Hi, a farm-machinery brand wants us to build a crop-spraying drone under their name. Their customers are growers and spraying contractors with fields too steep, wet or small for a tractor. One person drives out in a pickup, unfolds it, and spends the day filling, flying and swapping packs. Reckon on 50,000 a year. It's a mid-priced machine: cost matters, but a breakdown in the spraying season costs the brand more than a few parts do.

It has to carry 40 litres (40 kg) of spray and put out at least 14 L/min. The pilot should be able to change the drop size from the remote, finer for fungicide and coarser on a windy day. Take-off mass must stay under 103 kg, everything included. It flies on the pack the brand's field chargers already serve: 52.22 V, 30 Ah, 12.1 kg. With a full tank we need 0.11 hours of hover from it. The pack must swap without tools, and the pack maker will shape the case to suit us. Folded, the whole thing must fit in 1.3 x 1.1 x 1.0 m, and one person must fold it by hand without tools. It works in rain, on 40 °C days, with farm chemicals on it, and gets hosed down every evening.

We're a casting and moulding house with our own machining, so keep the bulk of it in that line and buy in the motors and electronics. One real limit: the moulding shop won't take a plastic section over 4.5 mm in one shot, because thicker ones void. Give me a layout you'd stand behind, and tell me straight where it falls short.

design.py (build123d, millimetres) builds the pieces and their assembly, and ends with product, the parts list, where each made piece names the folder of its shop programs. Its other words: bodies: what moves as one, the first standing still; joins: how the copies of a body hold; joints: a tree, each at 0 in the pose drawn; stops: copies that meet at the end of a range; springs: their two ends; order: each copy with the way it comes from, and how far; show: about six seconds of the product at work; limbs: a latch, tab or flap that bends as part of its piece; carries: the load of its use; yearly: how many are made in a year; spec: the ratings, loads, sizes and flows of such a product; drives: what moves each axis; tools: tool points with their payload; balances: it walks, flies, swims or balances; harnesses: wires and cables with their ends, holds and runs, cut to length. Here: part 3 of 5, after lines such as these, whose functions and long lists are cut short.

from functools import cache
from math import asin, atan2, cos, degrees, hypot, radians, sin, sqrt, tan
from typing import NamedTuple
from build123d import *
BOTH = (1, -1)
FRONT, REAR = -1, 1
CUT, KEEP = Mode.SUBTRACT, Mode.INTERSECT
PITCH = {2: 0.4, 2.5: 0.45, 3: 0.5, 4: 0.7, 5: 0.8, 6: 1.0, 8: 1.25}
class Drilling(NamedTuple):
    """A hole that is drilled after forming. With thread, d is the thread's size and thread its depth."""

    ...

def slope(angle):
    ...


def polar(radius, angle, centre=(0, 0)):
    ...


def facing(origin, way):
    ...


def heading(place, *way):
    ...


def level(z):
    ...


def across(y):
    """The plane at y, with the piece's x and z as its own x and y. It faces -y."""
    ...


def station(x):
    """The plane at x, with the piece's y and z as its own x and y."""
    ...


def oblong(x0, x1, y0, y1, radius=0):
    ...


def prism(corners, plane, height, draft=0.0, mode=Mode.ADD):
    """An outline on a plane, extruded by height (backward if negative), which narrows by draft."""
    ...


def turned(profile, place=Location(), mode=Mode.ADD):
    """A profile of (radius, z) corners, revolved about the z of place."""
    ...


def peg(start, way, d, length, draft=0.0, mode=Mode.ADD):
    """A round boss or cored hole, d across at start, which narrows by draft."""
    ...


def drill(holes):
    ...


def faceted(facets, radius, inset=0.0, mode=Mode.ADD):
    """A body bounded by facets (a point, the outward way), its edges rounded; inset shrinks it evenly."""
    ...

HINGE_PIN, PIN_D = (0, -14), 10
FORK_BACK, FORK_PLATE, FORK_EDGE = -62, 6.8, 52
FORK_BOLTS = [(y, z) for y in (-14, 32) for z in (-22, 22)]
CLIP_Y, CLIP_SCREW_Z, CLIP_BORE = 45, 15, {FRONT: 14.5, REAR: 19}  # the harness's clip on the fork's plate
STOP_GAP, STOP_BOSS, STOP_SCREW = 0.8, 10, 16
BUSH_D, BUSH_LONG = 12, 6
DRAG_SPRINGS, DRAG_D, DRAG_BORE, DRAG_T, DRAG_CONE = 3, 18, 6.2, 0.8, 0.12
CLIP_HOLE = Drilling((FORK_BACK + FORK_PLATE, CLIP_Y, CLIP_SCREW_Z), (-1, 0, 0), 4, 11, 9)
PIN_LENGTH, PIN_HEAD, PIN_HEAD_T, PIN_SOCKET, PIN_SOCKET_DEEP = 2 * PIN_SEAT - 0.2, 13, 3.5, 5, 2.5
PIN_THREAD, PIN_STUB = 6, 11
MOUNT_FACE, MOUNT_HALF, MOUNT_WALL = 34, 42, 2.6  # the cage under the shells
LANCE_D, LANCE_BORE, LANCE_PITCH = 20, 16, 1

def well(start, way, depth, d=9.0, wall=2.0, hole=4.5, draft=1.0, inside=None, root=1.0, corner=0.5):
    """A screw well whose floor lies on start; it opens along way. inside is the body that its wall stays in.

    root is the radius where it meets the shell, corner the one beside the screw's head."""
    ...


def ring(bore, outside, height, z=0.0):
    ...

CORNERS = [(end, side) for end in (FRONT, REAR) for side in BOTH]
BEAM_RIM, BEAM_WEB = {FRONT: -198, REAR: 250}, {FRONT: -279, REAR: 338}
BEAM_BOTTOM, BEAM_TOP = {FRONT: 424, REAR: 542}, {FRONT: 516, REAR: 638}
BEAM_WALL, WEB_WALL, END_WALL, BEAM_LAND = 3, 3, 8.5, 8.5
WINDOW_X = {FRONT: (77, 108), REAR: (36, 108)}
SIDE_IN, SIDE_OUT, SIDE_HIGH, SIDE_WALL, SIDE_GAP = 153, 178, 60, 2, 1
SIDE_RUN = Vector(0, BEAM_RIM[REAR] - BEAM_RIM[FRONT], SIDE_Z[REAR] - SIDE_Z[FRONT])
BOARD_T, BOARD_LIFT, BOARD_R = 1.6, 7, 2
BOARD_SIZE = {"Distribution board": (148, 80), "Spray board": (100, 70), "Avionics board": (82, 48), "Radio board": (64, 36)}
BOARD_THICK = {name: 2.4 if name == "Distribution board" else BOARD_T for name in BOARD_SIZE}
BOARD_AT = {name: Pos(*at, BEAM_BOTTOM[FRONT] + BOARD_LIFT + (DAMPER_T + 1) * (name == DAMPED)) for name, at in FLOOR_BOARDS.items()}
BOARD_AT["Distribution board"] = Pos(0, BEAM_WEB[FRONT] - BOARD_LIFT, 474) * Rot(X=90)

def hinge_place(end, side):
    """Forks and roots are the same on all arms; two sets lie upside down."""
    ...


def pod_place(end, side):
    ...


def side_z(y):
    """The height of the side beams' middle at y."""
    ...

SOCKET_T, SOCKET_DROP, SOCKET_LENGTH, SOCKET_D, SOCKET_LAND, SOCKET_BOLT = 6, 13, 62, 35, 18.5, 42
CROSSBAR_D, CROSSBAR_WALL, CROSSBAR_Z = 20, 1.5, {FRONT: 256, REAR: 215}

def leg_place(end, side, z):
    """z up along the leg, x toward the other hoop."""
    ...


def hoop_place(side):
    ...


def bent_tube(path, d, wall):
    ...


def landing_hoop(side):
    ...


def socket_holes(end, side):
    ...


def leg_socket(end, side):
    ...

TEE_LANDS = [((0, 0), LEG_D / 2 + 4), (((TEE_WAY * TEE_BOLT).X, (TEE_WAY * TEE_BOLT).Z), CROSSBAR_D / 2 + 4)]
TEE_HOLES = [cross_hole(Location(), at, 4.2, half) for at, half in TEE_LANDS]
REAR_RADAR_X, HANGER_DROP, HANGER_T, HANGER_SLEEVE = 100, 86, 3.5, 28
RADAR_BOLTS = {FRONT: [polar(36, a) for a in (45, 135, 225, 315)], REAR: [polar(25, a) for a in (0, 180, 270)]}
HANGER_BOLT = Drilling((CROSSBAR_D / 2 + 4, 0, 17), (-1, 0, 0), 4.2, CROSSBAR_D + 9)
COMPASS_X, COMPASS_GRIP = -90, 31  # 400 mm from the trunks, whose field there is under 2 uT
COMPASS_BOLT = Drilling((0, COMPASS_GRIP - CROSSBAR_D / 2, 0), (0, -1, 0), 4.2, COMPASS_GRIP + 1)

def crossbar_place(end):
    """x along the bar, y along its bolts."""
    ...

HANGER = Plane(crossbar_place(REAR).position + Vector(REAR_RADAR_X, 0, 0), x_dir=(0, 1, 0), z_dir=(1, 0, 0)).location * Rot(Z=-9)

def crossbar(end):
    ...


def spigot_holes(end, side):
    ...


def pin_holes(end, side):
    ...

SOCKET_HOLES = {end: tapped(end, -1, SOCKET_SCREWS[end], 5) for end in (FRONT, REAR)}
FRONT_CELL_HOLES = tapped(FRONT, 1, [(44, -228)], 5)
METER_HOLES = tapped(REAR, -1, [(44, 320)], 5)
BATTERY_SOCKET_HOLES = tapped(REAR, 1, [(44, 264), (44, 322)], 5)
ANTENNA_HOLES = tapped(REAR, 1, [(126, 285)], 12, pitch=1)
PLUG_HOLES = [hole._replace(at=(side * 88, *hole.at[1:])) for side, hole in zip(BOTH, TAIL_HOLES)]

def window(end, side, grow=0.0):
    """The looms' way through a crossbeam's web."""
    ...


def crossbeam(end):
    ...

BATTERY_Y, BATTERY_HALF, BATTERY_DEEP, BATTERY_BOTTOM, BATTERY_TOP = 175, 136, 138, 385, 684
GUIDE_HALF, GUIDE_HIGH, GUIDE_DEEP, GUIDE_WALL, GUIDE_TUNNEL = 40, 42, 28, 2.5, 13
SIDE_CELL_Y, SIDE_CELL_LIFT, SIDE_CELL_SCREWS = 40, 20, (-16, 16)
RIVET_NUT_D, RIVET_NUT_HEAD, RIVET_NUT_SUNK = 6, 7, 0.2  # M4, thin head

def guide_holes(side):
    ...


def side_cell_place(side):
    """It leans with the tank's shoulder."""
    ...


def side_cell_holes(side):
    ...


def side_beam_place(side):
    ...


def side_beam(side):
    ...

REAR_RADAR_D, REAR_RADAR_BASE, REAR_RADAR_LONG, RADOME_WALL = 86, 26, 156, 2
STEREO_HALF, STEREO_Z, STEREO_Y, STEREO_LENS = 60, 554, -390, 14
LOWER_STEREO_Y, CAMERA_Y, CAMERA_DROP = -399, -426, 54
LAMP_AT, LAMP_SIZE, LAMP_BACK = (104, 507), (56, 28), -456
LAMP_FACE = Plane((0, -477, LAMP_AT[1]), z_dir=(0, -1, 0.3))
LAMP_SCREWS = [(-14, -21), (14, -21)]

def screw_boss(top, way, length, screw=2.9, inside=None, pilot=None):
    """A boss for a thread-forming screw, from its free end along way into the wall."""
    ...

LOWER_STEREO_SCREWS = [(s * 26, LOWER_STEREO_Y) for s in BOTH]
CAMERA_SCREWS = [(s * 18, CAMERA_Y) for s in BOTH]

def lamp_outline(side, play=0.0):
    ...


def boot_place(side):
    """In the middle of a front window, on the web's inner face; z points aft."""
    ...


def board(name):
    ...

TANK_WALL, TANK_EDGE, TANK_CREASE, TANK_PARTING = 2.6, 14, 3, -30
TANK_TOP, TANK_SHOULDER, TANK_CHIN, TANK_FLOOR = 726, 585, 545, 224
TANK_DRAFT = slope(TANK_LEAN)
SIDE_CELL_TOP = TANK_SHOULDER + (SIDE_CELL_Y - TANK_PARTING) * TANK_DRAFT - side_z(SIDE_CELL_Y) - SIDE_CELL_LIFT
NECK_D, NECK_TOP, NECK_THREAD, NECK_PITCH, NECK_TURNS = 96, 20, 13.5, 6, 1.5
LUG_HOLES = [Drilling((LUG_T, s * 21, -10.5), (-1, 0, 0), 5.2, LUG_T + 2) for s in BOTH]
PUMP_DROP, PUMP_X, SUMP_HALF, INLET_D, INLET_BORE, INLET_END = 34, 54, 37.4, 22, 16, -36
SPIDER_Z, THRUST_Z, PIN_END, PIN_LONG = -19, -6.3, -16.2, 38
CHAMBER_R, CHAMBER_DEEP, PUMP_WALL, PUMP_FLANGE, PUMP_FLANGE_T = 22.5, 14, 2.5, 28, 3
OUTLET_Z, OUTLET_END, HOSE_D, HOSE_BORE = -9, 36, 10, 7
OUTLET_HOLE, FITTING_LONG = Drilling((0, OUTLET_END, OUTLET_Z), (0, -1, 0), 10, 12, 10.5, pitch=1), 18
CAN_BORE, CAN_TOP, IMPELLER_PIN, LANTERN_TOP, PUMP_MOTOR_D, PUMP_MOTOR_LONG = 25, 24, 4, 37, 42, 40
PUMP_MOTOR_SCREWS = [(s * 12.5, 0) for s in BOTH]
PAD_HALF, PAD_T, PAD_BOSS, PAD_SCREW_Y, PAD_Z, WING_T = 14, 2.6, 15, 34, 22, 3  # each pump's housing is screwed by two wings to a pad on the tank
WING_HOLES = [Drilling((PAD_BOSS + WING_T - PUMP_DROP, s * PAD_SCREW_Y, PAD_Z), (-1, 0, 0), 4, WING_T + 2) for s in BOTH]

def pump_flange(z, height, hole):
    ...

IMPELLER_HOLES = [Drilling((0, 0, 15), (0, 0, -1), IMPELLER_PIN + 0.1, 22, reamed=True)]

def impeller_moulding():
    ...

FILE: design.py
def make_impeller():
    with BuildPart() as part:
        add(impeller_moulding())
        drill(IMPELLER_HOLES)
    return part.part


@cache
def housing_moulding():
    inner, plate, lean = 20.5, LANTERN_TOP - PUMP_FLANGE_T, (PAD_Z - PUMP_FLANGE_T) * slope(0.5)
    with BuildPart() as part:
        pump_flange(PUMP_FLANGE_T, PUMP_FLANGE_T, 3.2)
        turned([(0, PUMP_FLANGE_T), (inner + 3, PUMP_FLANGE_T), (inner + 2.4, LANTERN_TOP, 1.5), (0, LANTERN_TOP)])
        wings = oblong(PAD_BOSS - PUMP_DROP, PAD_BOSS + WING_T - PUMP_DROP + lean, -PAD_SCREW_Y - 6, PAD_SCREW_Y + 6, 1)
        prism(wings, level(PUMP_FLANGE_T), PAD_Z + 4, 0.5)
        turned([(0, 0), (inner + 0.6, 0), (inner, plate, 0.8), (0, plate)], mode=CUT)
        for x, y, d in [*((*at, 3.4) for at in PUMP_MOTOR_SCREWS), (0, 0, 14.1)]:
            peg((x, y, plate), (0, 0, 1), d, PUMP_FLANGE_T, mode=CUT)
    return part.part


def make_pump_housing():
    with BuildPart() as part:
        add(housing_moulding())
        drill(WING_HOLES)
    return part.part


# ---------------------------------------------------------------- atomizers
# z is that of the rotor head above; x points inboard.

# A bearing in the bell steadies the steel lance, so that the atomizer sways at about 120 Hz, well above the blades' 47 to 67
LANCE_TOP, LANCE_END, LANCE_COLLAR, LANCE_COLLAR_T, LANCE_RELIEF, LANCE_RELIEF_D = -25, -192, 26, 5, 2, 18.6
LANCE_STEM, LANCE_GRIP, LANCE_STEP, LANCE_KNURL = LANCE_D - 0.02, 19.6, -144, (-165, -150)  # the knurl keeps the shells from turning
LANCE_GROOVE_Z, LANCE_GROOVE_W, LANCE_GROOVE_D = -172, 4, 18
LANCE_HOLES = [Drilling((s * LANCE_COLLAR / 2, 0, -MOUNT_FACE - LANCE_COLLAR_T / 2), (-s, 0, 0), 3, 2.2) for s in BOTH]  # for a pin spanner
STALK_TOP, STALK_D, STALK_HALF, STALK_WALL, STALK_BOTTOM = -149, 28, 23, 2.2, -328
STALK_SLIT = 0.3  # between the halves, so that the screws squeeze them onto the lance
STALK_SCREWS = [(-13.5, -199), (15.5, -199), (41, -292)]
STALK_RIBS = [(-12, 2), (20, 60)]  # x at their upper and lower ends
VALVE_X, VALVE_NECK, VALVE_TOP, DISC_X, SPINNER_NECK, SPINNER_BOTTOM = 19, 14, -270, 56, 30, -366
STALK_NECKS = [(VALVE_X, VALVE_NECK), (DISC_X, SPINNER_NECK)]
NECK_FLAT = 1.5  # two flats on each neck key the valve and the motor in the shells
SPINNER_TOP = STALK_BOTTOM + 12.6
DISC_D, DISC_Z, DISC_VANES, DISC_VANE_HIGH, DISC_SHAFT = 72, -391, 24, 3, 6
FEED_D, FEED_WALL, FEED_BEND, FEED_ANGLE, FEED_DROP, FEED_SPOUT = 8, 0.5, 16, 45, 20.5, 28


def atomizer_place(side):
    pod = pod_place(REAR, side)
    up = heading(pod, 0, 0, 1)
    return Plane(pod.position, x_dir=Vector(-side, 0, 0) + up * side * up.X, z_dir=up).location


LANCE_SHANK = [(LANCE_GRIP / 2 - 0.5, LANCE_END), (LANCE_GRIP / 2, LANCE_END + 0.5), (LANCE_GRIP / 2, LANCE_STEP - 2), (LANCE_STEM / 2, LANCE_STEP),
               (LANCE_STEM / 2, -MOUNT_FACE - LANCE_COLLAR_T)]

def make_lance():
    r, seat = LANCE_D / 2, -MOUNT_FACE
    with BuildPart() as part:
        turned([(LANCE_BORE / 2, LANCE_TOP), (r - 0.7, LANCE_TOP), (r, LANCE_TOP - 0.7), (r, seat), (LANCE_COLLAR / 2, seat),
                (LANCE_COLLAR / 2, seat - LANCE_COLLAR_T), *LANCE_SHANK[::-1], (LANCE_BORE / 2, LANCE_END)])
        for z, width, d in ((LANCE_GROOVE_Z, LANCE_GROOVE_W, LANCE_GROOVE_D), (seat, LANCE_RELIEF, LANCE_RELIEF_D)):
            turned(oblong(d / 2, r + 1, z, z + width), mode=CUT)
        drill(LANCE_HOLES)
    return part.part


@cache
def stalk_form(side, inset=0.0):
    """The half of the atomizer's body on that side of y = 0."""
    corners = [(-23, -188), (21, -188), (80, -290), (80, STALK_BOTTOM), (1, STALK_BOTTOM), (-23, -214)]
    facets = [((0, side * STALK_HALF, 0), (0, side, 0)), ((0, -side * 20, 0), (0, -side, 0))]
    for (x0, z0), (x1, z1) in zip(corners, [*corners[1:], corners[0]]):
        facets.append(((x0, 0, z0), (z0 - z1, side * slope(1) * hypot(x1 - x0, z1 - z0), x1 - x0)))
    with BuildPart() as form:
        faceted(facets, 5, inset)
        peg((0, 0, STALK_TOP), (0, 0, -1), STALK_D - inset * (STALK_D - LANCE_GRIP) / STALK_WALL, 44)
        split(bisect_by=across(side * STALK_SLIT / 2), keep=Keep.BOTTOM if side > 0 else Keep.TOP)
    return form.part


def neck_section(d):
    with BuildSketch() as section:
        Circle(d / 2)
        Rectangle(d - 2 * NECK_FLAT, d + 1, mode=KEEP)
    return Rot(Z=90) * section.face()


def stalk_shell(side):
    within = stalk_form(side, STALK_WALL / 2)
    with BuildPart() as part:
        add(stalk_form(side))
        add(stalk_form(side, STALK_WALL), mode=CUT)
        for top, foot in STALK_RIBS:
            prism([(top, -212, 1), (top + 2.6, -212, 1), (foot + 2.6, -280, 1), (foot, -280, 1)], across(side * STALK_HALF), -side * 1.2, 3)
        add(ring(LANCE_GROOVE_D + 0.2, LANCE_D + 2, LANCE_GROOVE_W - 0.2, LANCE_GROOVE_Z + 0.1) & within)
        for x, z in STALK_SCREWS:
            if side > 0:
                screw_boss((x, 0, z), (0, 1, 0), STALK_HALF, inside=within, pilot=STALK_HALF - 4)
            else:
                well((x, 0, z), (0, -1, 0), STALK_HALF, 6.2, 1.8, 3.2, inside=within, corner=0.3)
        for x, d in STALK_NECKS:
            prism(neck_section(d), Plane((x, 0, STALK_BOTTOM - 1)), 5, mode=CUT)
    return part.part


def feed_path():
    start, centre = Vector(VALVE_X, 0, STALK_BOTTOM), (VALVE_X + FEED_BEND, STALK_BOTTOM - FEED_DROP)
    arc = Edge.make_three_point_arc(*((x, 0, z) for x, z in (polar(FEED_BEND, 180 + k * FEED_ANGLE / 2, centre) for k in range(3))))
    return [Edge.make_line(start, arc @ 0), arc, Edge.make_line(arc @ 1, arc @ 1 + (arc % 1) * FEED_SPOUT)]


def d_section(d):
    with BuildSketch() as section:
        Circle(d / 2)
        with Locations((d - 0.5, 0)):
            Rectangle(d, d, mode=CUT)
    return section.face()


def make_spray_disc():
    """The liquid falls onto the flat round the hub and leaves between the vanes."""
    with BuildPart() as part:
        turned([(0, -2.2), (DISC_D / 2 - 1, -2.2), (DISC_D / 2, 0), (5.7, 0, 1.5), (5.5, 5), (0, 5)])
        vane = prism([(23, -0.6), (DISC_D / 2 - 1, -1.1), (DISC_D / 2 - 1, 1.1), (23, 0.6)], Plane.XY, DISC_VANE_HIGH, 1, Mode.PRIVATE)
        with PolarLocations(0, DISC_VANES):
            add(vane)
        prism(d_section(DISC_SHAFT + 0.05), level(-3), 9, mode=CUT)
    return part.part


def make_disc_cover():
    with BuildPart() as part:
        turned([(21.3, -1), (22.8, -1), (22.9, 0), (DISC_D / 2 - 1, 0), (DISC_D / 2 - 1.5, 1.6), (21.4, 1.6)])
    return part.part


# ---------------------------------------------------------------- pieces that share a function


def make_front_crossbeam():
    return crossbeam(FRONT)


def make_rear_crossbeam():
    return crossbeam(REAR)


def make_right_side_beam():
    return side_beam(1)


def make_left_side_beam():
    return side_beam(-1)


def make_front_right_leg_socket():
    return leg_socket(FRONT, 1)


def make_front_left_leg_socket():
    return leg_socket(FRONT, -1)


def make_rear_right_leg_socket():
    return leg_socket(REAR, 1)


def make_rear_left_leg_socket():
    return leg_socket(REAR, -1)


def make_right_landing_hoop():
    return landing_hoop(1)


def make_left_landing_hoop():
    return landing_hoop(-1)


def make_front_crossbar():
    return crossbar(FRONT)


def make_rear_crossbar():
    return crossbar(REAR)


def make_atomizer_shell():
    return stalk_shell(1)


def make_atomizer_cover():
    return stalk_shell(-1)


def make_feed_tube():
    return bent_tube(feed_path(), FEED_D, FEED_WALL)


def make_distribution_board():
    with BuildPart() as part:
        add(board("Distribution board"))
        with Locations(*[(side * STUD_X, y) for side in BOTH for y in STUD_Y.values()]):
            with Locations(*STUD_PINS):
                Hole(STUD_PIN / 2)
    return part.part


def make_spray_board():
    return board("Spray board")


def make_avionics_board():
    return board("Avionics board")


def make_radio_board():
    return board("Radio board")


# ---------------------------------------------------------------- standard parts and bought units

# By kind and size: the head's diameter and height, and the key.
HEADS = {
    "ISO4762": {3: (5.5, 3, 2.5), 4: (7, 4, 3), 5: (8.5, 5, 4), 6: (10, 6, 5)},
    "ISO7380": {3: (5.7, 1.65, 2), 4: (7.6, 2.2, 2.5), 5: (9.5, 2.75, 3), 6: (10.5, 3.3, 4), 8: (14, 4.4, 5)},
    "TAPPING": {2.9: (5.5, 2.4, 2), 3.5: (6.6, 2.9, 2.5)},
}


def hex_socket(top, key, depth):
    with BuildSketch(level(top)) as hexagon:
        RegularPolygon(key / 2, 6, major_radius=False)
    extrude(hexagon.sketch, -depth, mode=CUT)


def screw(kind, d, length):
    head, high, key = HEADS[kind][d]
    tip = [(0.1 * d, -length), (d / 2, 0.8 * d - length)] if kind == "TAPPING" else [(0.39 * d, -length), (d / 2, 0.12 * d - length)]
    crown = [(head / 2, high, 0.4)] if kind == "ISO4762" else [(head / 2, 0.25 * high), (0.42 * head, 0.7 * high), (0.28 * head, high)]
    with BuildPart() as part:
        turned([(0, -length), *tip, (d / 2, 0), (head / 2, 0), *crown, (0, high)])
        hex_socket(high, key, 0.55 * high)
    return part.part


def make_stop_screw():
    with BuildPart() as part:
        turned([(0, -STOP_SCREW), (2.4, -STOP_SCREW), (3, 0.6 - STOP_SCREW), (3, 0), (0, 0)])
        hex_socket(0, 3, 3.5)
    return part.part


def nut(d, flats, high, collar=0.0):
    with BuildPart() as part:
        with BuildSketch():
            RegularPolygon(flats / 2, 6, major_radius=False)
        extrude(amount=high)
        if collar:
            turned([(0, high), (0.47 * flats, high), (0.47 * flats, collar, 0.6), (0, collar)])
        Hole(d / 2)
    return part.part


def dowel(d, length):
    with BuildPart() as part:
        Cylinder(d / 2, length, align=(Align.CENTER, Align.CENTER, Align.MIN))
        chamfer(part.edges().filter_by(GeomType.CIRCLE), 0.1 * d)
    return part.part


def lathed(*profile):
    with BuildPart() as part:
        turned(list(profile))
    return part.part


def block(x0, x1, y0, y1, z0, z1, radius=0, mode=Mode.ADD):
    return prism(oblong(x0, x1, y0, y1, radius), level(z0), z1 - z0, mode=mode)


def bores(holes):
    """The ready-made holes of a bought unit."""
    for hole in holes:
        peg(hole.at, hole.along, hole.d, hole.depth, mode=CUT)


def o_ring(bore, cord):
    with BuildPart() as part:
        Torus((bore + cord) / 2, cord / 2)
    return part.part


def make_rivet_nut():
    """As set: the body has folded behind the side beam's wall."""
    r, head, wall = RIVET_NUT_D / 2, RIVET_NUT_HEAD / 2, SIDE_WALL
    return lathed((2.4, 0), (head, 0), (head, -RIVET_NUT_SUNK), (r, -0.5), (r, -wall), (r + 1, -wall), (r + 1, -wall - 1.2, 0.5),
                  (r, -wall - 1.2), (r, -10), (2, -10), (2, -3.8), (2.4, -3.8))


def make_rear_grommet(end=REAR):
    """Drawn in the right window of its crossbeam."""
    inside = BEAM_WEB[end] - end * WEB_WALL
    with BuildPart() as part:
        prism(window(end, 1), across(inside), -end * WEB_WALL, -5)
        for face, way in ((inside, end), (BEAM_WEB[end], -end)):
            prism(window(end, 1, 2), across(face), way)
        prism(window(end, 1, -1), across(inside - end), -end * (WEB_WALL + 2), mode=CUT)
    return part.part


def round_grommet(bore, neck, flange, wall, lip):
    return lathed((bore / 2, -lip), (flange / 2, -lip, 0.6), (flange / 2, 0), (neck / 2, 0), (neck / 2, wall), (flange / 2, wall), (flange / 2, wall + lip, 0.6), (bore / 2, wall + lip))


PLUG_DROP = 15


def make_plug_clip():
    """Its foot lies on y = 0, with the screw at the origin; the receptacle latches onto its tongue."""
    with BuildPart() as part:
        prism([(0, 5), (1.2, 5), (1.2, -PLUG_DROP, 2), (-32, -PLUG_DROP), (-32, 1.2 - PLUG_DROP), (0, 1.2 - PLUG_DROP, 0.8)], station(-6), 12)
        peg((0, 0, 0), (0, 1, 0), 4.5, 1.2, mode=CUT)
    return part.part


def make_compass():
    """It sits astride the rear crossbar, whose axis is x."""
    with BuildPart() as part:
        prism(oblong(-14, 34, -12, 12, 4), across(5), 5 - COMPASS_BOLT.at[1])
        peg((-20, 0, 0), (1, 0, 0), CROSSBAR_D, 60, mode=CUT)
        bores([COMPASS_BOLT])
    return part.part


def ear_clamp(d):
    with BuildPart() as part:
        add(ring(d, d + 1.2, 7))
        block(-4, 4, -d / 2 - 3.5, -d / 2, 0, 7)
        block(-3.4, 3.4, -d / 2 - 2.9, -d / 2 - 0.6, 0, 7, mode=CUT)
    return part.part


def p_clip(bore):
    """The foot lies on z = 0, with the screw at the origin; the loop's axis runs along y. The loop opens, and snaps shut by hand."""
    with BuildPart() as part:
        block(-CLIP_SCREW_Z, 5, -6, 6, 0, 1.2)
        peg((-CLIP_SCREW_Z, -6, bore / 2 + 1.4), (0, 1, 0), bore + 2.4, 12)
        block(-CLIP_SCREW_Z - bore / 2 - 3.5, -CLIP_SCREW_Z, -4, 4, bore / 2 - 2, bore / 2 + 4, 1)
        peg((-CLIP_SCREW_Z, -6, bore / 2 + 1.4), (0, 1, 0), bore, 12, mode=CUT)
        Hole(2.25)
    return part.part


RADAR_SOCKET = 6  # M8, standing out so far


def radar_holes(end):
    return [Drilling((x, y, 0), (0, 0, 1), 4, 10) for x, y in RADAR_BOLTS[end]]


def radar(end, d, base, length, foot):
    """The drive base, the spigot for the radome, and the antenna panel that it carries."""
    seat = d / 2 - RADOME_WALL - 0.15
    with BuildPart() as part:
        turned([(0, 0), (foot / 2, 0, 1.5), (d / 2, base), (seat, base), (seat - 0.15, base + 10), (0, base + 10)])
        block(-0.36 * d, 0.36 * d, -7, 7, base, length - 10, 3)
        peg((0, 0, 0), (0, 0, -1), 8, RADAR_SOCKET)
        bores(radar_holes(end))
    return part.part


def make_upper_stereo():
    with BuildPart() as part:
        block(-67, 67, 0, 14, -8, 8, 2)
        for side in BOTH:
            turned([(0, 0), (STEREO_LENS / 2, 0), (STEREO_LENS / 2, 16, 1), (4.5, 16), (3.5, 14.5), (0, 15)], facing((side * STEREO_HALF, 0.5, 0), (0, -1, 0)))
            block(side * STEREO_HALF - 5, side * STEREO_HALF + 5, 13, 35, -2, 0)
            peg((side * STEREO_HALF, 30, 0), (0, 0, -1), 3.2, 2, mode=CUT)
    return part.part


LOWER_STEREO_HOLES = [Drilling((x, 0, 0), (0, 0, -1), 3, 7) for x, _ in LOWER_STEREO_SCREWS]
CAMERA_HOLES = [Drilling((x, 0, 0), (0, 0, -1), 3, 7) for x, _ in CAMERA_SCREWS]


def make_lower_stereo():
    with BuildPart() as part:
        prism(oblong(-58, 58, -12, 12, 6), Plane.XY, -24, 6)
        for side in BOTH:
            turned([(0, 0), (7, 0), (7, 5, 1), (4.5, 5), (3.5, 3.5), (0, 4)], facing((side * 44, 0, -23), (0, 0, -1)))
        bores(LOWER_STEREO_HOLES)
    return part.part


def make_camera_mount():
    with BuildPart() as part:
        block(-26, 26, -13, 13, -24, 0, 5)
        for side in BOTH:
            prism([(-8, -20), (8, -20), (10, -CAMERA_DROP - 10, 8), (-10, -CAMERA_DROP - 10, 8)], station(side * 17.3), side * 8)
        peg((-23, 0, -CAMERA_DROP), (1, 0, 0), 6.1, 46, mode=CUT)
        bores(CAMERA_HOLES)
    return part.part


def make_pilot_camera():
    with BuildPart() as part:
        turned([(0, -22.8), (3, -22.8), (3, -17), (19, -17, 5), (19, 17, 5), (3, 17), (3, 22.8), (0, 22.8)], Rot(Y=90))
        turned([(0, 0), (10, 0), (10, 24, 1), (7, 24), (6, 22), (0, 23)], Rot(X=90))
    return part.part


def make_spotlight():
    """Drawn on the middle line; its back lies at LAMP_BACK."""
    with BuildPart() as part:
        prism(lamp_outline(0), across(LAMP_BACK), 40)
        split(bisect_by=LAMP_FACE, keep=Keep.BOTTOM)
        for x, z in LAMP_SCREWS:
            prism(oblong(x - 5, x + 5, LAMP_AT[1] + z - 5, LAMP_AT[1], 3), across(LAMP_BACK), 2)
            peg((x, LAMP_BACK, LAMP_AT[1] + z), (0, -1, 0), 3.2, 2, mode=CUT)
            peg(LAMP_FACE.origin + Vector(x, 0, 0), -LAMP_FACE.z_dir, 19.1, 4, mode=CUT)
    return part.part


CELL_LUG_HOLES = [Drilling((0, h.at[1], SIDE_CELL_TOP + h.at[2]), (1, 0, 0), 5, 13) for h in LUG_HOLES]


def make_side_load_cell():
    """x = 0 lies on the side beam and z = 0 at the screws; the pad meets the tank's shoulder."""
    top = SIDE_CELL_TOP
    with BuildPart() as part:
        prism(oblong(-28, 28, -5, top - 5, 3), station(0), 4)
        prism(oblong(-28, 28, 8, top - 5, 3), station(0), 16)
        for y in SIDE_CELL_SCREWS:
            peg((0, y, 0), (1, 0, 0), 4.5, 4, mode=CUT)
            peg((0, y * 0.6, top / 2 + 1.5), (1, 0, 0), 15, 16, mode=CUT)
        block(0, 19, -44, 44, top - 5, top, 4)
        bores(CELL_LUG_HOLES)
    return part.part


def make_front_load_cell():
    x, y, z = FRONT_CELL_HOLES[0].at
    top = TANK_CHIN + (-194 - y) * TANK_DRAFT - z
    with BuildPart() as part:
        block(-x - 7, x + 7, -10, 10, 0, 5, 3)
        block(-32, 32, -10, 10, 0, top - 5)
        for side in BOTH:
            peg((side * x, 0, 0), (0, 0, 1), 5.5, 5, mode=CUT)
            peg((side * 16, -10, top / 2 - 2), (0, 1, 0), 15, 20, mode=CUT)
        prism([(-10, top - 5), (10, top - 5), (10, top - 10 * TANK_DRAFT), (-10, top + 10 * TANK_DRAFT)], station(-38), 76)
    return part.part


SOCKET_TOP, SOCKET_PLUG_X, SOCKET_PLUG_Y, SOCKET_BLOCK_END = BEAM_TOP[REAR] + 16, 24, 392, 408
SOCKET_PLUG_Z = (578, 600)
BLADES_X, BLADES_Y = range(-28, 29, 8), (272, 304)  # four blades a pole, of 64 mm2 and 115 A each


def make_battery_socket():
    """Blades on top; a block behind the web with the rear arms' power sockets and the trunk's leads."""
    top, web = BEAM_TOP[REAR], BEAM_WEB[REAR]
    with BuildPart() as part:
        block(-52, 52, 256, 330, top, top + 5, 5)
        block(-34, 34, 260, web + 26, top, SOCKET_TOP, 4)
        block(-10, 10, 262, 268, SOCKET_TOP, SOCKET_TOP + 10, 2)  # the pack's data contacts
        block(-SOCKET_PLUG_X, SOCKET_PLUG_X, web + 2, web + 26, 560, top + 1)
        block(-SOCKET_PLUG_X, SOCKET_PLUG_X, web + 2, SOCKET_PLUG_Y - 18, 560, 616)
        block(8 - SOCKET_PLUG_X, SOCKET_PLUG_X - 8, web + 2, SOCKET_BLOCK_END, 560, 616)
        for z in SOCKET_PLUG_Z:
            prism(oblong(SOCKET_PLUG_Y - 10.5, SOCKET_PLUG_Y + 10.5, z - 5, z + 5, 2), station(-SOCKET_PLUG_X), 2 * SOCKET_PLUG_X)  # XT90
        for hole in BATTERY_SOCKET_HOLES:
            peg(hole.at, (0, 0, 1), 5.5, 5, mode=CUT)
    return part.part


def make_battery_contact():
    with BuildPart() as part:
        prism(oblong(*BLADES_Y, SOCKET_TOP, SOCKET_TOP + 16, 1), station(-1), 2)
    return part.part


def make_battery():
    """Drawn where it stands. Its grooves end on the guides, and a pawl in each snaps under them; its handle's release draws them back."""
    front, back, middle = BATTERY_Y - BATTERY_DEEP / 2, BATTERY_Y + BATTERY_DEEP / 2, side_z(BATTERY_Y)
    floor = SIDE_IN - GUIDE_DEEP - 0.2
    ledge, under = middle + GUIDE_HIGH - (SIDE_IN - BATTERY_HALF) * slope(1), middle - GUIDE_HIGH + GUIDE_DEEP * slope(1) - 0.1
    with BuildPart() as part:
        block(-BATTERY_HALF, BATTERY_HALF, front, back, BATTERY_BOTTOM, BATTERY_TOP - 20, 14)
        chamfer(part.edges().filter_by(Plane.XY), 6)
        block(-44, 44, back - 30, 310, SOCKET_TOP + 2, BATTERY_TOP - 4, 8)
        top = BATTERY_TOP - 21
        prism([(-78, top), (-62, top + 36, 10), (62, top + 36, 10), (78, top), (60, top), (52, top + 24, 5), (-52, top + 24, 5), (-60, top)], across(BATTERY_Y + 3), 26)
        for x in BLADES_X:
            block(x - 1, x + 1, BLADES_Y[0] - 1, BLADES_Y[1] + 1, SOCKET_TOP, SOCKET_TOP + 18, mode=CUT)
        block(-10.2, 10.2, 261.8, 268.2, SOCKET_TOP, SOCKET_TOP + 11, mode=CUT)
        for x in range(-100, 101, 20):
            block(x - 5, x + 5, back - 3, back, BATTERY_BOTTOM + 20, 620, mode=CUT)
        for side in BOTH:
            block(side * floor, side * 150, BATTERY_Y - GUIDE_HALF, BATTERY_Y + GUIDE_HALF, BATTERY_BOTTOM, ledge, mode=CUT)
            block(side * (floor - 6), side * floor, BATTERY_Y - 17, BATTERY_Y + 17, under - 12, under + 50, mode=CUT)
            pawl = [(floor - 2.5, under + 50), (floor, under + 50), (floor, under), (floor + 2, under), (floor - 0.5, under - 8), (floor - 2.5, under - 8)]
            prism([(side * x, z) for x, z in pawl], across(BATTERY_Y + 15), 30)
    return part.part


METER_Y, METER_X, METER_OUT, METER_IN = 392, 48, 504, 428
METER_SOCKET = (-74, METER_Y, 466)  # M8


def make_flow_meter():
    """Drawn where it hangs: two upright channels on a bracket."""
    under = BEAM_BOTTOM[REAR]
    with BuildPart() as part:
        block(-52, 52, 312, 336, under - 4, under, 4)
        prism([(326, under - 2), (336, under - 2), (METER_Y, 486), (METER_Y - 18, 470)], station(-25), 50)
        block(-68, 68, METER_Y - 20, METER_Y + 20, METER_IN + 14, METER_OUT - 14, 14)
        for side in BOTH:
            peg((side * METER_X, METER_Y, METER_IN), (0, 0, 1), HOSE_D + 5, METER_OUT - METER_IN)
            peg((side * METER_X, METER_Y, METER_IN), (0, 0, 1), HOSE_BORE, METER_OUT - METER_IN, mode=CUT)
        peg(METER_SOCKET, (1, 0, 0), 8, 9)
        for hole in METER_HOLES:
            peg(hole.at, (0, 0, -1), 5.5, 4, mode=CUT)
    return part.part


PUMP_MOTOR_HOLES = [Drilling((x, y, LANTERN_TOP), (0, 0, 1), 3, 7) for x, y in PUMP_MOTOR_SCREWS]


PUMP_SOCKET = (0, -PUMP_MOTOR_D / 2 - 6, LANTERN_TOP + 28)  # M8


def make_pump_motor():
    r, end = PUMP_MOTOR_D / 2, LANTERN_TOP + PUMP_MOTOR_LONG
    with BuildPart() as part:
        turned([(2.53, LANTERN_TOP - 2), (7, LANTERN_TOP - 2), (7, LANTERN_TOP), (r, LANTERN_TOP, 1), (r, end, 4), (0, end), (0, end - 10), (2.53, end - 10)])
        peg(PUMP_SOCKET, (0, 1, 0), 8, 9)
        bores(PUMP_MOTOR_HOLES)
    return part.part


def make_valve():
    low, high = STALK_BOTTOM, STALK_BOTTOM + STALK_WALL + 0.3
    with BuildPart() as part:
        block(-11, 11, -12, 12, high, VALVE_TOP - 12, 3)
        peg((0, 0, high), (0, 0, 1), VALVE_NECK, VALVE_TOP - high)
        prism(neck_section(VALVE_NECK), level(low), high - low)
        peg((0, 0, low), (0, 0, -1), 18, 8)
        turned([(0, low - 8), (FEED_D / 2 + 0.03, low - 8), (FEED_D / 2 + 0.03, low), (HOSE_BORE / 2, low), (HOSE_BORE / 2, VALVE_TOP), (0, VALVE_TOP)], mode=CUT)
    return part.part


def make_spinner_motor():
    low, high = STALK_BOTTOM, STALK_BOTTOM + STALK_WALL + 0.4
    with BuildPart() as part:
        turned([(4.03, SPINNER_BOTTOM - 8), (7, SPINNER_BOTTOM - 8), (8, SPINNER_BOTTOM), (21, SPINNER_BOTTOM, 4), (21, low), (0, low), (0, low - 10), (4.03, low - 10)])
        prism(neck_section(SPINNER_NECK), level(low), high - low)
        turned([(0, high), (17, high), (17, SPINNER_TOP, 2), (0, SPINNER_TOP)])
    return part.part


def make_spinner_shaft():
    with BuildPart() as part:
        peg((0, 0, DISC_Z + 5), (0, 0, 1), 8, STALK_BOTTOM - 10.1 - DISC_Z - 5)
        prism(d_section(DISC_SHAFT), level(DISC_Z - 1.8), 6.8)
        peg((0, 0, DISC_Z), (0, 0, -1), 5, 9.5)
    return part.part


STUD_X, STUD_Y, STUD_HIGH = 48, {"GND": -24, "+52V": -8}, 9  # the trunks' terminals on the distribution board
STUD_PIN, STUD_PINS = 1.5, [(2.54 * (i - 1.5), 2.54 * (k - 1.5)) for i in range(4) for k in range(4)]
STUD_HOLE = Drilling((0, 0, STUD_HIGH), (0, 0, -1), 5, 8)


def stud_place(side, net):
    return BOARD_AT["Distribution board"] * Pos(side * STUD_X, STUD_Y[net], BOARD_THICK["Distribution board"])


LINK_AT, LINK_SIZE, LINK_HIGH = (4, 0), (20, 24), 3.5  # the radio board's link module
SINK_TOP, SINK_FINS, SINK_PITCH, FAN_SIDE, FAN_T = LINK_HIGH + 20, 12, 2.5, 25, 10  # its cooler
COOLER_AT = BOARD_AT["Radio board"] * Pos(*LINK_AT, BOARD_T)


def make_radio_sink():
    """It lies on the link module's can and stands astride it on two feet."""
    half, foot, high = LINK_SIZE[0] / 2, LINK_SIZE[1] / 2 + 1, LINK_HIGH + 0.06
    with BuildPart() as part:
        block(-half, half, -foot - 2, foot + 2, high, high + 3)
        for side in BOTH:
            block(-half, half, side * foot, side * (foot + 2), 0, high)
        with BuildSketch(level(high)):
            with GridLocations(0, SINK_PITCH, 1, SINK_FINS):
                Rectangle(2 * half, 0.8)
        extrude(amount=SINK_TOP - high)
    return part.part


def make_radio_fan():
    """It blows down between the sink's fins, and stirs the air of the shut nose."""
    half = FAN_SIDE / 2
    with BuildPart() as part:
        block(-half, half, -half, half, SINK_TOP, SINK_TOP + FAN_T, 2)
        peg((0, 0, SINK_TOP), (0, 0, 1), FAN_SIDE - 2, FAN_T, mode=CUT)
        peg((0, 0, SINK_TOP), (0, 0, 1), 12, FAN_T - 1)
        with BuildSketch(level(SINK_TOP)):
            with PolarLocations(8.5, 4, 45):
                Rectangle(8, 1.5)
        extrude(amount=1.5)
    return part.part


def make_power_terminal():
    with BuildPart() as part:
        block(-5, 5, -5, 5, 0, STUD_HIGH, 0.5)
        for x, y in STUD_PINS:
            block(x - 0.56, x + 0.56, y - 0.56, y + 0.56, -3.5, 0)  # square: only the corners cut into the holes' plating
        bores([STUD_HOLE])
    return part.part


def make_hinge_bush():
    return ring(PIN_D + 0.03, BUSH_D + 0.04, BUSH_LONG, -BUSH_LONG / 2)


def make_hinge_spring():
    """As fitted, with its rim on z = 0."""
    bore, rim = DRAG_BORE / 2, DRAG_D / 2
    return lathed((bore, DRAG_CONE), (rim, 0), (rim, DRAG_T), (bore, DRAG_CONE + DRAG_T))


def make_spotlight_glass():
    return lathed((0, -4), (9.5, -4), (9.5, -1), (6, 0), (0, 0.4))


def make_positioning_antenna():
    return lathed((0, -11), (6, -11), (6, 0), (14, 0), (14, 8), (21, 14), (20, 52, 4), (0, 52))


def make_radio_aerial():
    return lathed((0, 9), (4, 9), (4, 0), (8, 0), (8, -18), (6, -26), (5, -112, 3), (0, -112))


def make_level_switch():
    return lathed((0, -12), (3, -9), (5, -9), (5, 0), (8, 0), (8, 12, 2), (0, 12))


def make_cap_vent():
    with BuildPart() as part:
        turned([(2, -8), (6, -8), (6, 0), (10, 0), (10, 4), (30, 4), (29, 15, 3), (20, 15), (19, 12), (0, 12), (0, 6), (2, 6)])
        with BuildSketch(level(4)):
            with PolarLocations(34, 8):
                Circle(8)
        extrude(amount=12, mode=CUT)  # flutes for the fingers
    return part.part


def make_strainer():
    """It hangs on the neck's rim by a thin flange, under the cap's gasket."""
    r = NECK_D / 2 - TANK_WALL - 1.2
    return lathed((r + 2.4, 0.2), (r + 2.4, 0), (r, 0), (r - 7, -70), (0, -70), (0, -69.6), (r - 7.4, -69.6), (r - 0.4, 0.2))


def make_pump_motor_shaft():
    with BuildPart() as part:
        prism(d_section(5), level(CAN_TOP + 2), 8)
        peg((0, 0, CAN_TOP + 10), (0, 0, 1), 5, LANTERN_TOP + PUMP_MOTOR_LONG - CAN_TOP - 20.1)
    return part.part


def make_driving_magnet():
    floor = CAN_TOP + 1.5
    with BuildPart() as part:
        turned([(15.3, 4), (19.5, 4), (19.5, floor + 2.5), (6, floor + 2.5), (6, floor + 8), (0, floor + 8), (0, floor), (15.3, floor)])
        prism(d_section(4.97), level(floor), 8, mode=CUT)
    return part.part


def make_impeller_magnet():
    with BuildPart() as part:
        add(ring(10, 23, 14))
        block(4, 6.1, -1.05, 1.05, 0, 14, mode=CUT)
    return part.part


def make_impeller_pin():
    with BuildPart() as part:
        prism(d_section(IMPELLER_PIN), Plane.XY, PIN_LONG)
        peg((0, 0, 0), (0, 0, 1), IMPELLER_PIN, PIN_LONG - 6.8)
    return part.part


def make_hose_fitting():
    with BuildPart() as part:
        peg((0, 0, -9), (0, 0, 1), 10, 9 + FITTING_LONG)
        add([nut(6, 14, 5), Pos(0, 0, 7) * nut(6, 14, FITTING_LONG - 7)])
        Hole(3.1)
    return part.part

# ---------------------------------------------------------------- list of pieces

DIE_CAST, NYLON, COVERS = "aluminium A380", "PA6-GF30", "ASA"
BLACK_PAINT, BLACK, GREY = "#1c1d1f paint", "#1f2022 plastic", "#6690a6 plastic"


def made(material, finish, *names, **words):
    return {name: {"folder": name.lower().replace(" ", "_"), "material": material, "finish": finish, **words} for name in names}


def unit(name, grams, finish=BLACK, material=None, threads=(), **words):
    return {"bought": name, "grams": grams, "finish": finish, **words} | ({"material": material} if material else {}) | ({"threads": list(threads)} if threads else {})


def thread(male, d, pitch, z0, z1):
    return {"male": male, "d": d, "pitch": pitch, "from": [0, 0, z0], "to": [0, 0, z1]}


def tapped_in(holes):
    return [{"male": False, "d": h.d, "pitch": PITCH[h.d], "from": h.at, "to": Vector(h.at) + Vector(h.along) * h.depth} for h in holes]


ROTOR_MOTOR = "frameless brushless outrunner motor 100x33, 48 rpm/V, 52 V 4000 W"
FOAM_STRIP = "self-adhesive sealing strip, closed-cell EPDM foam,"
STEADY = "ball bearing 6704-2RS 20x27x4, stainless"
PUMP_MOTOR = "brushless motor 4240 with driver, 52 V 150 W, 9000 rpm, IP67"
SPINNER = "brushless motor 4238 with driver, 52 V 220 W, 18000 rpm, IP67"
PACK_SOCKET = "blade connector 60 V 450 A, 700 A for 20 s, with data contacts, bus bars, four XT90 outlets and leads"
COUPLING = "magnetic coupling 0.3 N m, outer cup and encapsulated inner ring"
PILOT_CAMERA = "FPV camera with H.264 encoder and Ethernet, on a tilt servo, 12 V 4 W, IP67, with gasket"
COOLER = "chip cooler: finned heat sink 20x30x20 with feet and thermal tape, and ball-bearing fan 25x10, 5 V 0.5 W"
PIECES = {
    **made(DIE_CAST, BLACK_PAINT, "Front crossbeam", "Rear crossbeam", "Hinge fork", "Arm root", "Motor base", "Motor bell",
           "Front right leg socket", "Front left leg socket", "Rear right leg socket", "Rear left leg socket"),
    **made(DIE_CAST, BLACK_PAINT, "Motor mount", threads=[thread(False, LANCE_D, LANCE_PITCH, -MOUNT_FACE, 9 - MOUNT_FACE)]),
    **made("aluminium 6061-T6", BLACK_PAINT, "Right side beam", "Left side beam", "Right landing hoop", "Left landing hoop", "Front crossbar", "Rear crossbar"),
    **made("stainless steel 304", BLACK_PAINT, "Lance", threads=[thread(True, LANCE_D, LANCE_PITCH, LANCE_TOP, LANCE_RELIEF - MOUNT_FACE)]),
    **made("aluminium 7075-T6", BLACK_PAINT, "Latch lever", "Blade clamp"),
    **made("stainless steel 304", "stainless steel", "Latch spring", "Motor shaft", "Blade sleeve", "Hinge spacer"),
    **made("bolt steel 23MnB4", "zinc steel", "Hinge pin", "Latch keeper", threads=[thread(True, PIN_THREAD, PITCH[PIN_THREAD], -PIN_LENGTH - 1.2, -PIN_LENGTH - PIN_STUB)]),
    **made("stainless steel 316", "stainless steel", "Feed tube"),
    **made(NYLON, "#2c2d30 plastic", "Blade CCW", "Blade CW", "Blade core CCW", "Blade core CW"),
    **made(NYLON, BLACK, "Cooling cover", "Leg tee", "Radar hanger", "Battery guide", "Pump housing", "Atomizer shell", "Atomizer cover"),
    **made(COVERS, BLACK, "Pod shell", "Rear radome"),
    **made(COVERS, GREY, "Nose tub", "Nose lid", "Front cover", "Cable guard", "Tail cover"),
    **made(COVERS, "#3f5f6e plastic", "Front radome"),
    **made("PC", "#e0302a plastic", "Red lens", folder="lamp_lens"),
    **made("PC", "#30d070 plastic", "Green lens", folder="lamp_lens"),
    **made("HDPE", "#aed3e6 plastic", "Tank"),
    **made("HDPE", BLACK, "Sump tee", "Tank lug", "Pump pad"),
    **made("PP", BLACK, "Tank cap"),
    **made("PP-GF30", BLACK, "Pump casing", "Pump can"),
    **made("PPS-GF40", BLACK, "Impeller"),
    **made("acetal (POM)", BLACK, "Spray disc", "Disc cover", "Latch catch"),
    **made("rubber EPDM", "black rubber", "Front grommet", "Arm grommet"),
    **made("FR4", "green", *BOARD_SIZE),
    **{f"{where} {hand} arm tube": unit(f"carbon fibre tube 50 x 46 x {length}, roll-wrapped, cut and drilled", grams, "#26272a plastic", "carbon fibre")
       for where, length, grams in (("Front", 700, 325), ("Rear", 647, 300)) for hand in ("right", "left")},
    "Stator": unit(ROTOR_MOTOR, 900, "copper", "steel"),
    "Magnet ring": unit(ROTOR_MOTOR, 360, BLACK_PAINT, "steel"),
    "Bearing inner ring": {"bought": "BEARING 6805"},  # sealed on both sides
    "Bearing outer ring": {"bought": "BEARING 6805"},  # sealed on both sides
    "Circlip": unit("circlip DIN 471 25x1.2, stainless", 2, "stainless steel", "stainless steel"),
    "Lance bearing inner ring": unit(STEADY, 2, "stainless steel", "stainless steel 420"),
    "Lance bearing outer ring": unit(STEADY, 4, "stainless steel", "stainless steel 420"),
    "Blade bolt": {"bought": "ISO7380 M8x35 with locking patch", "material": "stainless steel"},
    "Blade bush": unit("plain bearing 14x16x12, PTFE-lined bronze", 4.4, "bronze", "phosphor bronze"),
    "Blade washer": unit("thrust washer 14x26x1.5, PTFE-lined bronze", 4.4, "bronze", "phosphor bronze"),
    "Blade spring": unit("disc spring DIN 2093 C28, 28x14.2x0.8, 1.8 free, stainless", 2.9, "stainless steel", "stainless spring steel 301"),
    "Hinge bush": unit("plain bearing 10x12x6, PTFE-lined bronze", 1.7, "bronze", "phosphor bronze"),

    "Friction washer": unit("friction washer 10.2x26x1, phenolic clutch lining", 0.8, "#4a3b2c plastic", "bakelite"),
    "Hinge spring": unit("disc spring 18x6.2x0.8, 1.3 free, stainless", 1.4, "stainless steel", "stainless spring steel 301"),
    "Latch pin": unit("coiled spring pin ISO 8750 5x26, martensitic stainless", 3, "stainless steel", "stainless steel 420"),
    "Frame pin": unit("coiled spring pin ISO 8750 10x12, martensitic stainless", 5, "stainless steel", "stainless steel 420"),
    "Impeller pin": unit("pump shaft 4x38 with a flat, alumina ceramic", 2, "white plastic", "ceramic"),
    "Thrust washer": unit("thrust washer 4.1x8x1, alumina ceramic", 0.2, "white plastic", "ceramic"),
    "Rivet nut": unit("knurled rivet nut M4, thin head, stainless", 1.2, "stainless steel", "stainless steel", [thread(False, 4, 0.7, -3.8, -10)], set=True),
    "Web seal": unit(f"{FOAM_STRIP} 8x5, 220 long, and 5x3, 190 long", 2, "black rubber", "foam"),
    "Lid seal": unit(f"{FOAM_STRIP} 12x6, 232 long, and 2.5x1.5, 400 long", 3, "black rubber", "foam"),
    "Cover seal": unit(f"{FOAM_STRIP} 4x1.5, 760 long", 1, "black rubber", "foam"),
    "Nose vent": unit("self-adhesive venting membrane 19 mm, on a polyester carrier, IP67", 0.1, "white plastic", "PET"),
    **{f"{where} head grommet": unit(f"slit duct plug {CLIP_BORE[end]}x46x8, EPDM", 13, "black rubber", "rubber EPDM")
       for where, end in (("Front", FRONT), ("Rear", REAR))},
    "Sensor grommet": unit("cable grommet 2.8x6 for 2.4 mm, EPDM", 0.3, "black rubber", "rubber EPDM"),
    "Radio sink": unit(COOLER, 15, BLACK_PAINT, "aluminium"),
    "Radio fan": unit(COOLER, 7, BLACK, "PBT-GF30"),
    "Board damper": unit("anti-vibration grommet M3 for 1.6 mm boards, silicone, Shore A 30", 0.2, "black rubber", "silicone"),
    "Plug clip": unit("mounting clip for a Deutsch DTM receptacle, stainless", 6, "stainless steel", "stainless steel"),
    "Compass": unit("three-axis compass, 12 V 0.2 W, CAN with terminator, potted, for a 20 mm tube", 22),
    "Rear grommet": unit("edge grommet strip for 3 mm, EPDM, 230 long", 3, "black rubber", "rubber EPDM"),
    "Lock nut M4": {"bought": "ISO10511 M4"},
    "Lock nut M6": {"bought": "ISO7040 M6"},
    "Washer M5": {"bought": "ISO7089 M5"},
    "Washer M6": {"bought": "ISO7089 M6"},
    "Stop screw": {"bought": f"ISO4026 M6x{STOP_SCREW}", "material": "stainless steel"},
    "Stop nut": {"bought": "ISO4035 M6", "material": "stainless steel"},
    "Disc nut": {"bought": "ISO7040 M5"},
    "Cover insert": {"bought": "INSERT M4x6"},
    "Aerial nut": {"bought": "ISO4035 M8"},
    "Latch sensor": unit("inductive proximity sensor M5x0.5, 2 mm on aluminium, 12 V, IP67", 4, "stainless steel", threads=[thread(True, 5, 0.5, 0, 34)]),
    "Sensor nut": unit("thin hexagon nut M5x0.5", 0.5, "stainless steel", "stainless steel", [thread(False, 5, 0.5, 0, 2.5)]),
    "Front harness clip": unit("hinged locking cable clamp 14 mm, screw mount M4, nylon", 2, BLACK, "PA6"),
    "Rear harness clip": unit("hinged locking cable clamp 19 mm, screw mount M4, nylon", 2.5, BLACK, "PA6"),
    "Motor controller": unit("sensorless FOC motor controller 52 V 100 A, CAN in and out, PWM fallback, potted, with position lamps", 330, BLACK_PAINT, "aluminium"),
    "Battery": unit("lithium battery pack 14S 52.22 V 30 Ah with protection board and charge gauge on CAN, power switch, fuse, thermistors and releasable latch", 12100, "#3b3e42 plastic", "PC"),
    "Battery socket": unit(PACK_SOCKET, 460, BLACK, NYLON),
    "Battery contact": unit(PACK_SOCKET, 9, "brass", "copper"),
    "Power terminal": unit("press-fit board terminal M5, 16 pins, 180 A, tinned brass", 6, "zinc steel", "brass", tapped_in([STUD_HOLE])),
    "Front radar": unit("phased-array radar module 24 GHz, 12 V 12 W, CAN, front, with gasket", 480, "#3a4045 paint", "aluminium", tapped_in(radar_holes(FRONT))),
    "Rear radar": unit("phased-array radar module 24 GHz, 12 V 10 W, CAN with terminator, rear", 380, BLACK_PAINT, "aluminium", tapped_in(radar_holes(REAR))),
    "Upper stereo camera": unit("forward stereo camera 120 mm with depth processor, 12 V 3 W, CAN", 70),
    "Lower stereo camera": unit("downward stereo camera 88 mm with depth processor, 12 V 3 W, CAN, with gasket", 70, threads=tapped_in(LOWER_STEREO_HOLES)),
    "Camera mount": unit(PILOT_CAMERA, 55, threads=tapped_in(CAMERA_HOLES)),
    "Pilot camera": unit(PILOT_CAMERA, 40),
    "Spotlight": unit("twin LED spotlight 12 V 5 W, IP67", 45, "#15171a paint", "aluminium"),
    "Spotlight glass": unit("collimator lens 19 mm", 1, "#e8eef2 plastic", "glass"),
    "Positioning antenna": unit("RTK GNSS antenna with receiver, 12 V 1 W, CAN, M12 stud", 60, GREY, threads=[thread(True, 12, 1, 0, -11)]),
    "Radio aerial": unit("dipole aerial 2.4 and 5.8 GHz, M8 stud", 15, threads=[thread(True, 8, 1.25, 0, 9)]),
    "Side load cell": unit("beam load cell 50 kg, side mounting", 60, "aluminium", "aluminium", tapped_in(CELL_LUG_HOLES)),
    "Front load cell": unit("beam load cell 50 kg, foot mounting", 70, "aluminium", "aluminium"),
    "Flow meter": unit("two-channel electromagnetic flow meter 12 L/min with hose nuts, 12 V 2 W, CAN", 260, BLACK, "PP"),
    "Level switch": unit("optical level switch M10x1 with FKM O-ring, 3.3 V", 12, BLACK, "PP", [thread(True, 10, 1, 0, -9)]),
    "Cap gasket": unit("flat gasket 88x100x2, FKM", 4, "black rubber", "rubber FKM"),
    "Cap vent": unit("tank breather valve M12x1.5 with FKM O-ring", 18, BLACK, "PP", [thread(True, 12, 1.5, 0, -8)]),
    "Strainer": unit("basket strainer 90 x 70, 50 mesh", 30, "stainless steel", "stainless steel"),
    "Pump motor": unit(PUMP_MOTOR, 205, BLACK_PAINT, "aluminium", tapped_in(PUMP_MOTOR_HOLES)),
    "Pump motor shaft": unit(PUMP_MOTOR, 6, "steel", "steel"),
    "Driving magnet": unit(COUPLING, 75, "steel", "steel"),
    "Impeller magnet": unit(COUPLING, 30, BLACK, "PPS-GF40"),
    "Pump seal": {"bought": "ORING 47x2", "material": "rubber FKM"},
    "Inlet seal": {"bought": "ORING 22x2", "material": "rubber FKM"},
    "Hose fitting": unit("hose fitting M10x1 with FKM O-ring and nut, for hose 10x7", 16, "stainless steel", "stainless steel 316", [thread(True, 10, 1, 0, -9)]),
    "Atomizer collar": unit("open band ear clamp 28 mm, stainless", 3.4, "stainless steel", "stainless steel", flexible=True),
    "Pump collar": unit("stepless ear clamp 29 mm, stainless", 3.5, "stainless steel", "stainless steel"),
    "Spray valve": unit("solenoid valve, normally shut, 52 V 5 W, bore 7, with hose nut", 85, "#d8dadc plastic", "PPS-GF40"),
    "Atomizer motor": unit(SPINNER, 160, BLACK_PAINT, "aluminium"),
    "Atomizer shaft": unit(SPINNER, 20, "stainless steel", "stainless steel", [thread(True, 5, 0.8, DISC_Z - 1.8, DISC_Z - 9.5)]),
}
SCREW_NAMES = {"ISO4762": "Cap screw M", "ISO7380": "Button screw M", "TAPPING": "Tapping screw "}

# ---------------------------------------------------------------- putting it together

UP, DOWN, AHEAD, ASTERN = (0, 0, 1), (0, 0, -1), (0, -1, 0), (0, 1, 0)
OVER = Rot(X=180)
PLACES, BODIES = {}, {"frame": []}
ORDER, JOINS, JOINTS, LIMBS, STOPS, SPRINGS, DRIVES = [], [], [], [], [], [], []
AZIMUTH = {(FRONT, 1): (102, 88), (FRONT, -1): (118, 126), (REAR, 1): (138, 36), (REAR, -1): (104, 2)}
STOWED_SPLAY = 9  # the front blades lie along their arm, this far outboard
ROTOR_TORQUE, ROTOR_PEAK, ROTOR_RPM, PUMP_RPM, DISC_RPM = 12, 19, 2500, 9000, 18000


def hand_name(side):
    return "right" if side > 0 else "left"


def corner_name(end, side):
    return f"{'front' if end == FRONT else 'rear'} {hand_name(side)}"


def rotor_name(end, side, deck):
    return f"{corner_name(end, side)} {'upper' if deck > 0 else 'lower'} rotor"


def copy(piece, place, body="frame"):
    PLACES.setdefault(piece, []).append(place)
    name = f"{piece}-{len(PLACES[piece])}"
    BODIES.setdefault(body, []).append(name)
    return name


def step(steps, names, way=None, travel=0):
    steps.append({"put": names} | ({"from": way, "travel": travel} if travel else {}))


def fit(steps, piece, place, way=UP, travel=0, body="frame", to=None, by=None):
    """Puts one copy, which comes from way (in its own frame), and joins it to another."""
    name = copy(piece, place, body)
    step(steps, [name], heading(place, *way), travel)
    if by:
        JOINS.append([name, to, by])
    return name


def fasten(steps, kind, d, length, seats, body="frame", patch=True, well=2):
    """A machine screw that gets no lock nut comes with a locking patch on its thread."""
    piece, size = f"{SCREW_NAMES[kind]}{d}x{length}", f"{d}x{length}"
    if kind != "TAPPING":
        size = f"M{size}" + " with locking patch" * patch
    PIECES[piece] = {"bought": f"{kind} {size}", "material": "stainless steel"}
    by_way = {}
    for seat in seats:
        by_way.setdefault(tuple(round(v, 5) for v in heading(seat, *UP)), []).append(copy(piece, seat, body))
    for way, names in by_way.items():
        step(steps, names, way, length + well)


def bolt_through(steps, place, hole, grip, length, body="frame"):
    fasten(steps, "ISO4762", 4, length, [place * hole.seat((grip + 1 - hole.depth) / 2)], body, patch=False)
    fit(steps, "Lock nut M4", place * hole.seat((1 - grip - hole.depth) / 2) * OVER, UP, 12, body)


def group(steps, name, way, travel):
    """Opens a sub-assembly that is built aside and then put."""
    own = []
    steps.append({"group": name, "steps": own})
    step(steps, [f"@{name}"], way, travel)
    return own


def hinge(name, on, place, way=UP, **words):
    JOINTS.append({"name": name, "type": "hinge", "on": on, "moves": name, "at": place.position, "axis": heading(place, *way), **words})


def build_frame():
    fit(ORDER, "Front crossbeam", Location())
    for side in BOTH:
        beam = fit(ORDER, f"{hand_name(side).title()} side beam", side_beam_place(side), ASTERN, 120)
        for hole in guide_holes(side) + side_cell_holes(side):
            fit(ORDER, "Rivet nut", hole.seat(), UP, 15, to=beam, by="stake")
    fit(ORDER, "Rear crossbeam", Location(), SIDE_RUN, 120)
    for end, side in CORNERS:
        where = "Front" if end == FRONT else "Rear"
        if end == FRONT:
            fit(ORDER, "Front grommet", boot_place(side), DOWN, 40, to="Front crossbeam-1", by="snap")
        else:
            fit(ORDER, "Rear grommet", Pos((side - 1) * sum(WINDOW_X[end]) / 2, 0, 0), ASTERN, 10, to="Rear crossbeam-1", by="snap")
        for hole in pin_holes(end, side):
            pin = fit(ORDER, "Frame pin", hole.seat(SIDE_WALL + 1 - 12), UP, 15, to=f"{where} crossbeam-1", by="press")
            JOINS.append([pin, f"{hand_name(side).title()} side beam-1", "press"])
    fasten(ORDER, "ISO7380", 6, 10, [h.seat(SIDE_WALL) for end, side in CORNERS for h in spigot_holes(end, side)])
    for end, side in CORNERS:
        place = hinge_place(end, side)
        fit(ORDER, "Hinge fork", place, (1, 0, 0), 30)
        fasten(ORDER, "ISO4762", 6, 16, [place * facing((FORK_BACK + FORK_PLATE, y, z), (1, 0, 0)) for y, z in FORK_BOLTS])
        clip = place * Plane(CLIP_HOLE.at, x_dir=UP, z_dir=(1, 0, 0)).location
        fit(ORDER, "Front harness clip" if end == FRONT else "Rear harness clip", clip, UP, 90)
        fasten(ORDER, "ISO7380", 4, 6, [clip * Pos(0, 0, 1.2)])


REAR_RADAR = HANGER * Pos(0, -HANGER_DROP, 0) * Rot(Y=180)
COMPASS = crossbar_place(REAR) * Pos(COMPASS_X, 0, 0)


def build_landing_gear():
    gear = group(ORDER, "landing gear", DOWN, 60)
    for side in (-1, 1):
        hoop = group(gear, f"{hand_name(side)} hoop", (side, 0, 0), 60 * (side > 0))
        fit(hoop, f"{hand_name(side).title()} landing hoop", hoop_place(side))
        for end in (FRONT, REAR):
            tee, socket = leg_place(end, side, CROSSBAR_Z[end]), leg_place(end, side, BEAM_BOTTOM[end])
            fit(hoop, "Leg tee", tee, UP, 400)
            bolt_through(hoop, tee, TEE_HOLES[0], 2 * TEE_LANDS[0][1], 40)
            fit(hoop, f"{corner_name(end, side).capitalize()} leg socket", socket, UP, 70)
            bolt_through(hoop, socket, socket_holes(end, side)[-1], 2 * (SOCKET_LAND - (SOCKET_BOLT + 9) * slope(0.7)), 45)
        if side < 0:
            for end, piece in ((FRONT, "Front crossbar"), (REAR, "Rear crossbar")):
                fit(gear, piece, crossbar_place(end), (1, 0, 0), 50)
            fit(gear, "Radar hanger", HANGER, UP, 110)
    for end, side in CORNERS:
        bolt_through(gear, leg_place(end, side, CROSSBAR_Z[end]), TEE_HOLES[1], 2 * TEE_LANDS[1][1], 35)
    bolt_through(gear, HANGER, HANGER_BOLT, 28, 35)
    fit(gear, "Compass", COMPASS, ASTERN, 20)
    bolt_through(gear, COMPASS, COMPASS_BOLT, COMPASS_GRIP, 40)
    sensor = group(gear, "rear radar", (-1, 0, 0), 20)
    core = fit(sensor, "Rear radar", REAR_RADAR)
    fit(sensor, "Rear radome", REAR_RADAR * Pos(0, 0, REAR_RADAR_BASE), UP, 140, to=core, by="glue")
    fasten(gear, "ISO7380", 4, 10, [REAR_RADAR * h.seat(HANGER_T) for h in radar_holes(REAR)])
    fasten(ORDER, "ISO4762", 5, 12, [h.seat(SOCKET_T) for end in (FRONT, REAR) for h in SOCKET_HOLES[end]])


FRONT_CELL = Pos(0, *FRONT_CELL_HOLES[0].at[1:])


def build_fittings():
    for side in BOTH:
        fit(ORDER, "Side load cell", side_cell_place(side), (1, 0, 0), 30)
        fasten(ORDER, "ISO4762", 4, 12, [h.seat(4) for h in side_cell_holes(side)])
    fit(ORDER, "Front load cell", FRONT_CELL, UP, 20)
    fasten(ORDER, "ISO4762", 5, 12, [h.seat(5) for h in FRONT_CELL_HOLES])
    step(ORDER, [copy("Battery socket", Location()), *(copy("Battery contact", Pos(x, 0, 0)) for x in BLADES_X)], UP, 90)
    fasten(ORDER, "ISO4762", 5, 12, [h.seat(5) for h in BATTERY_SOCKET_HOLES])
    for hole in PLUG_HOLES:
        fit(ORDER, "Plug clip", Pos(hole.at), ASTERN, 40)
    fasten(ORDER, "ISO7380", 4, 8, [h.seat(1.2) for h in PLUG_HOLES])
    fit(ORDER, "Flow meter", Location(), DOWN, 20)
    fasten(ORDER, "ISO4762", 5, 12, [h.seat(4) for h in METER_HOLES])
    for hole in ANTENNA_HOLES:
        fit(ORDER, "Positioning antenna", Pos(hole.at), UP, 20)


def build_guides():
    """These go on over the side looms."""
    for side in BOTH:
        guide = Plane((side * SIDE_IN, BATTERY_Y, side_z(BATTERY_Y)), x_dir=ASTERN, z_dir=(-side, 0, 0)).location
        fit(ORDER, "Battery guide", guide, UP, 30)
        fasten(ORDER, "ISO4762", 4, 12, [h.seat(GUIDE_WALL - 0.3) for h in guide_holes(side)], well=GUIDE_DEEP)


def motor_place(end, side, deck):
    return pod_place(end, side) * Rot(X=90 - 90 * deck) * Pos(0, 0, MOUNT_FACE)


def rotor_place(end, side, deck):
    return motor_place(end, side, deck) * Rot(Z=deck * AZIMUTH[end, side][deck < 0])


def spin(end, side, deck):
    """1 for a rotor that turns anticlockwise from above."""
    return end * side * deck
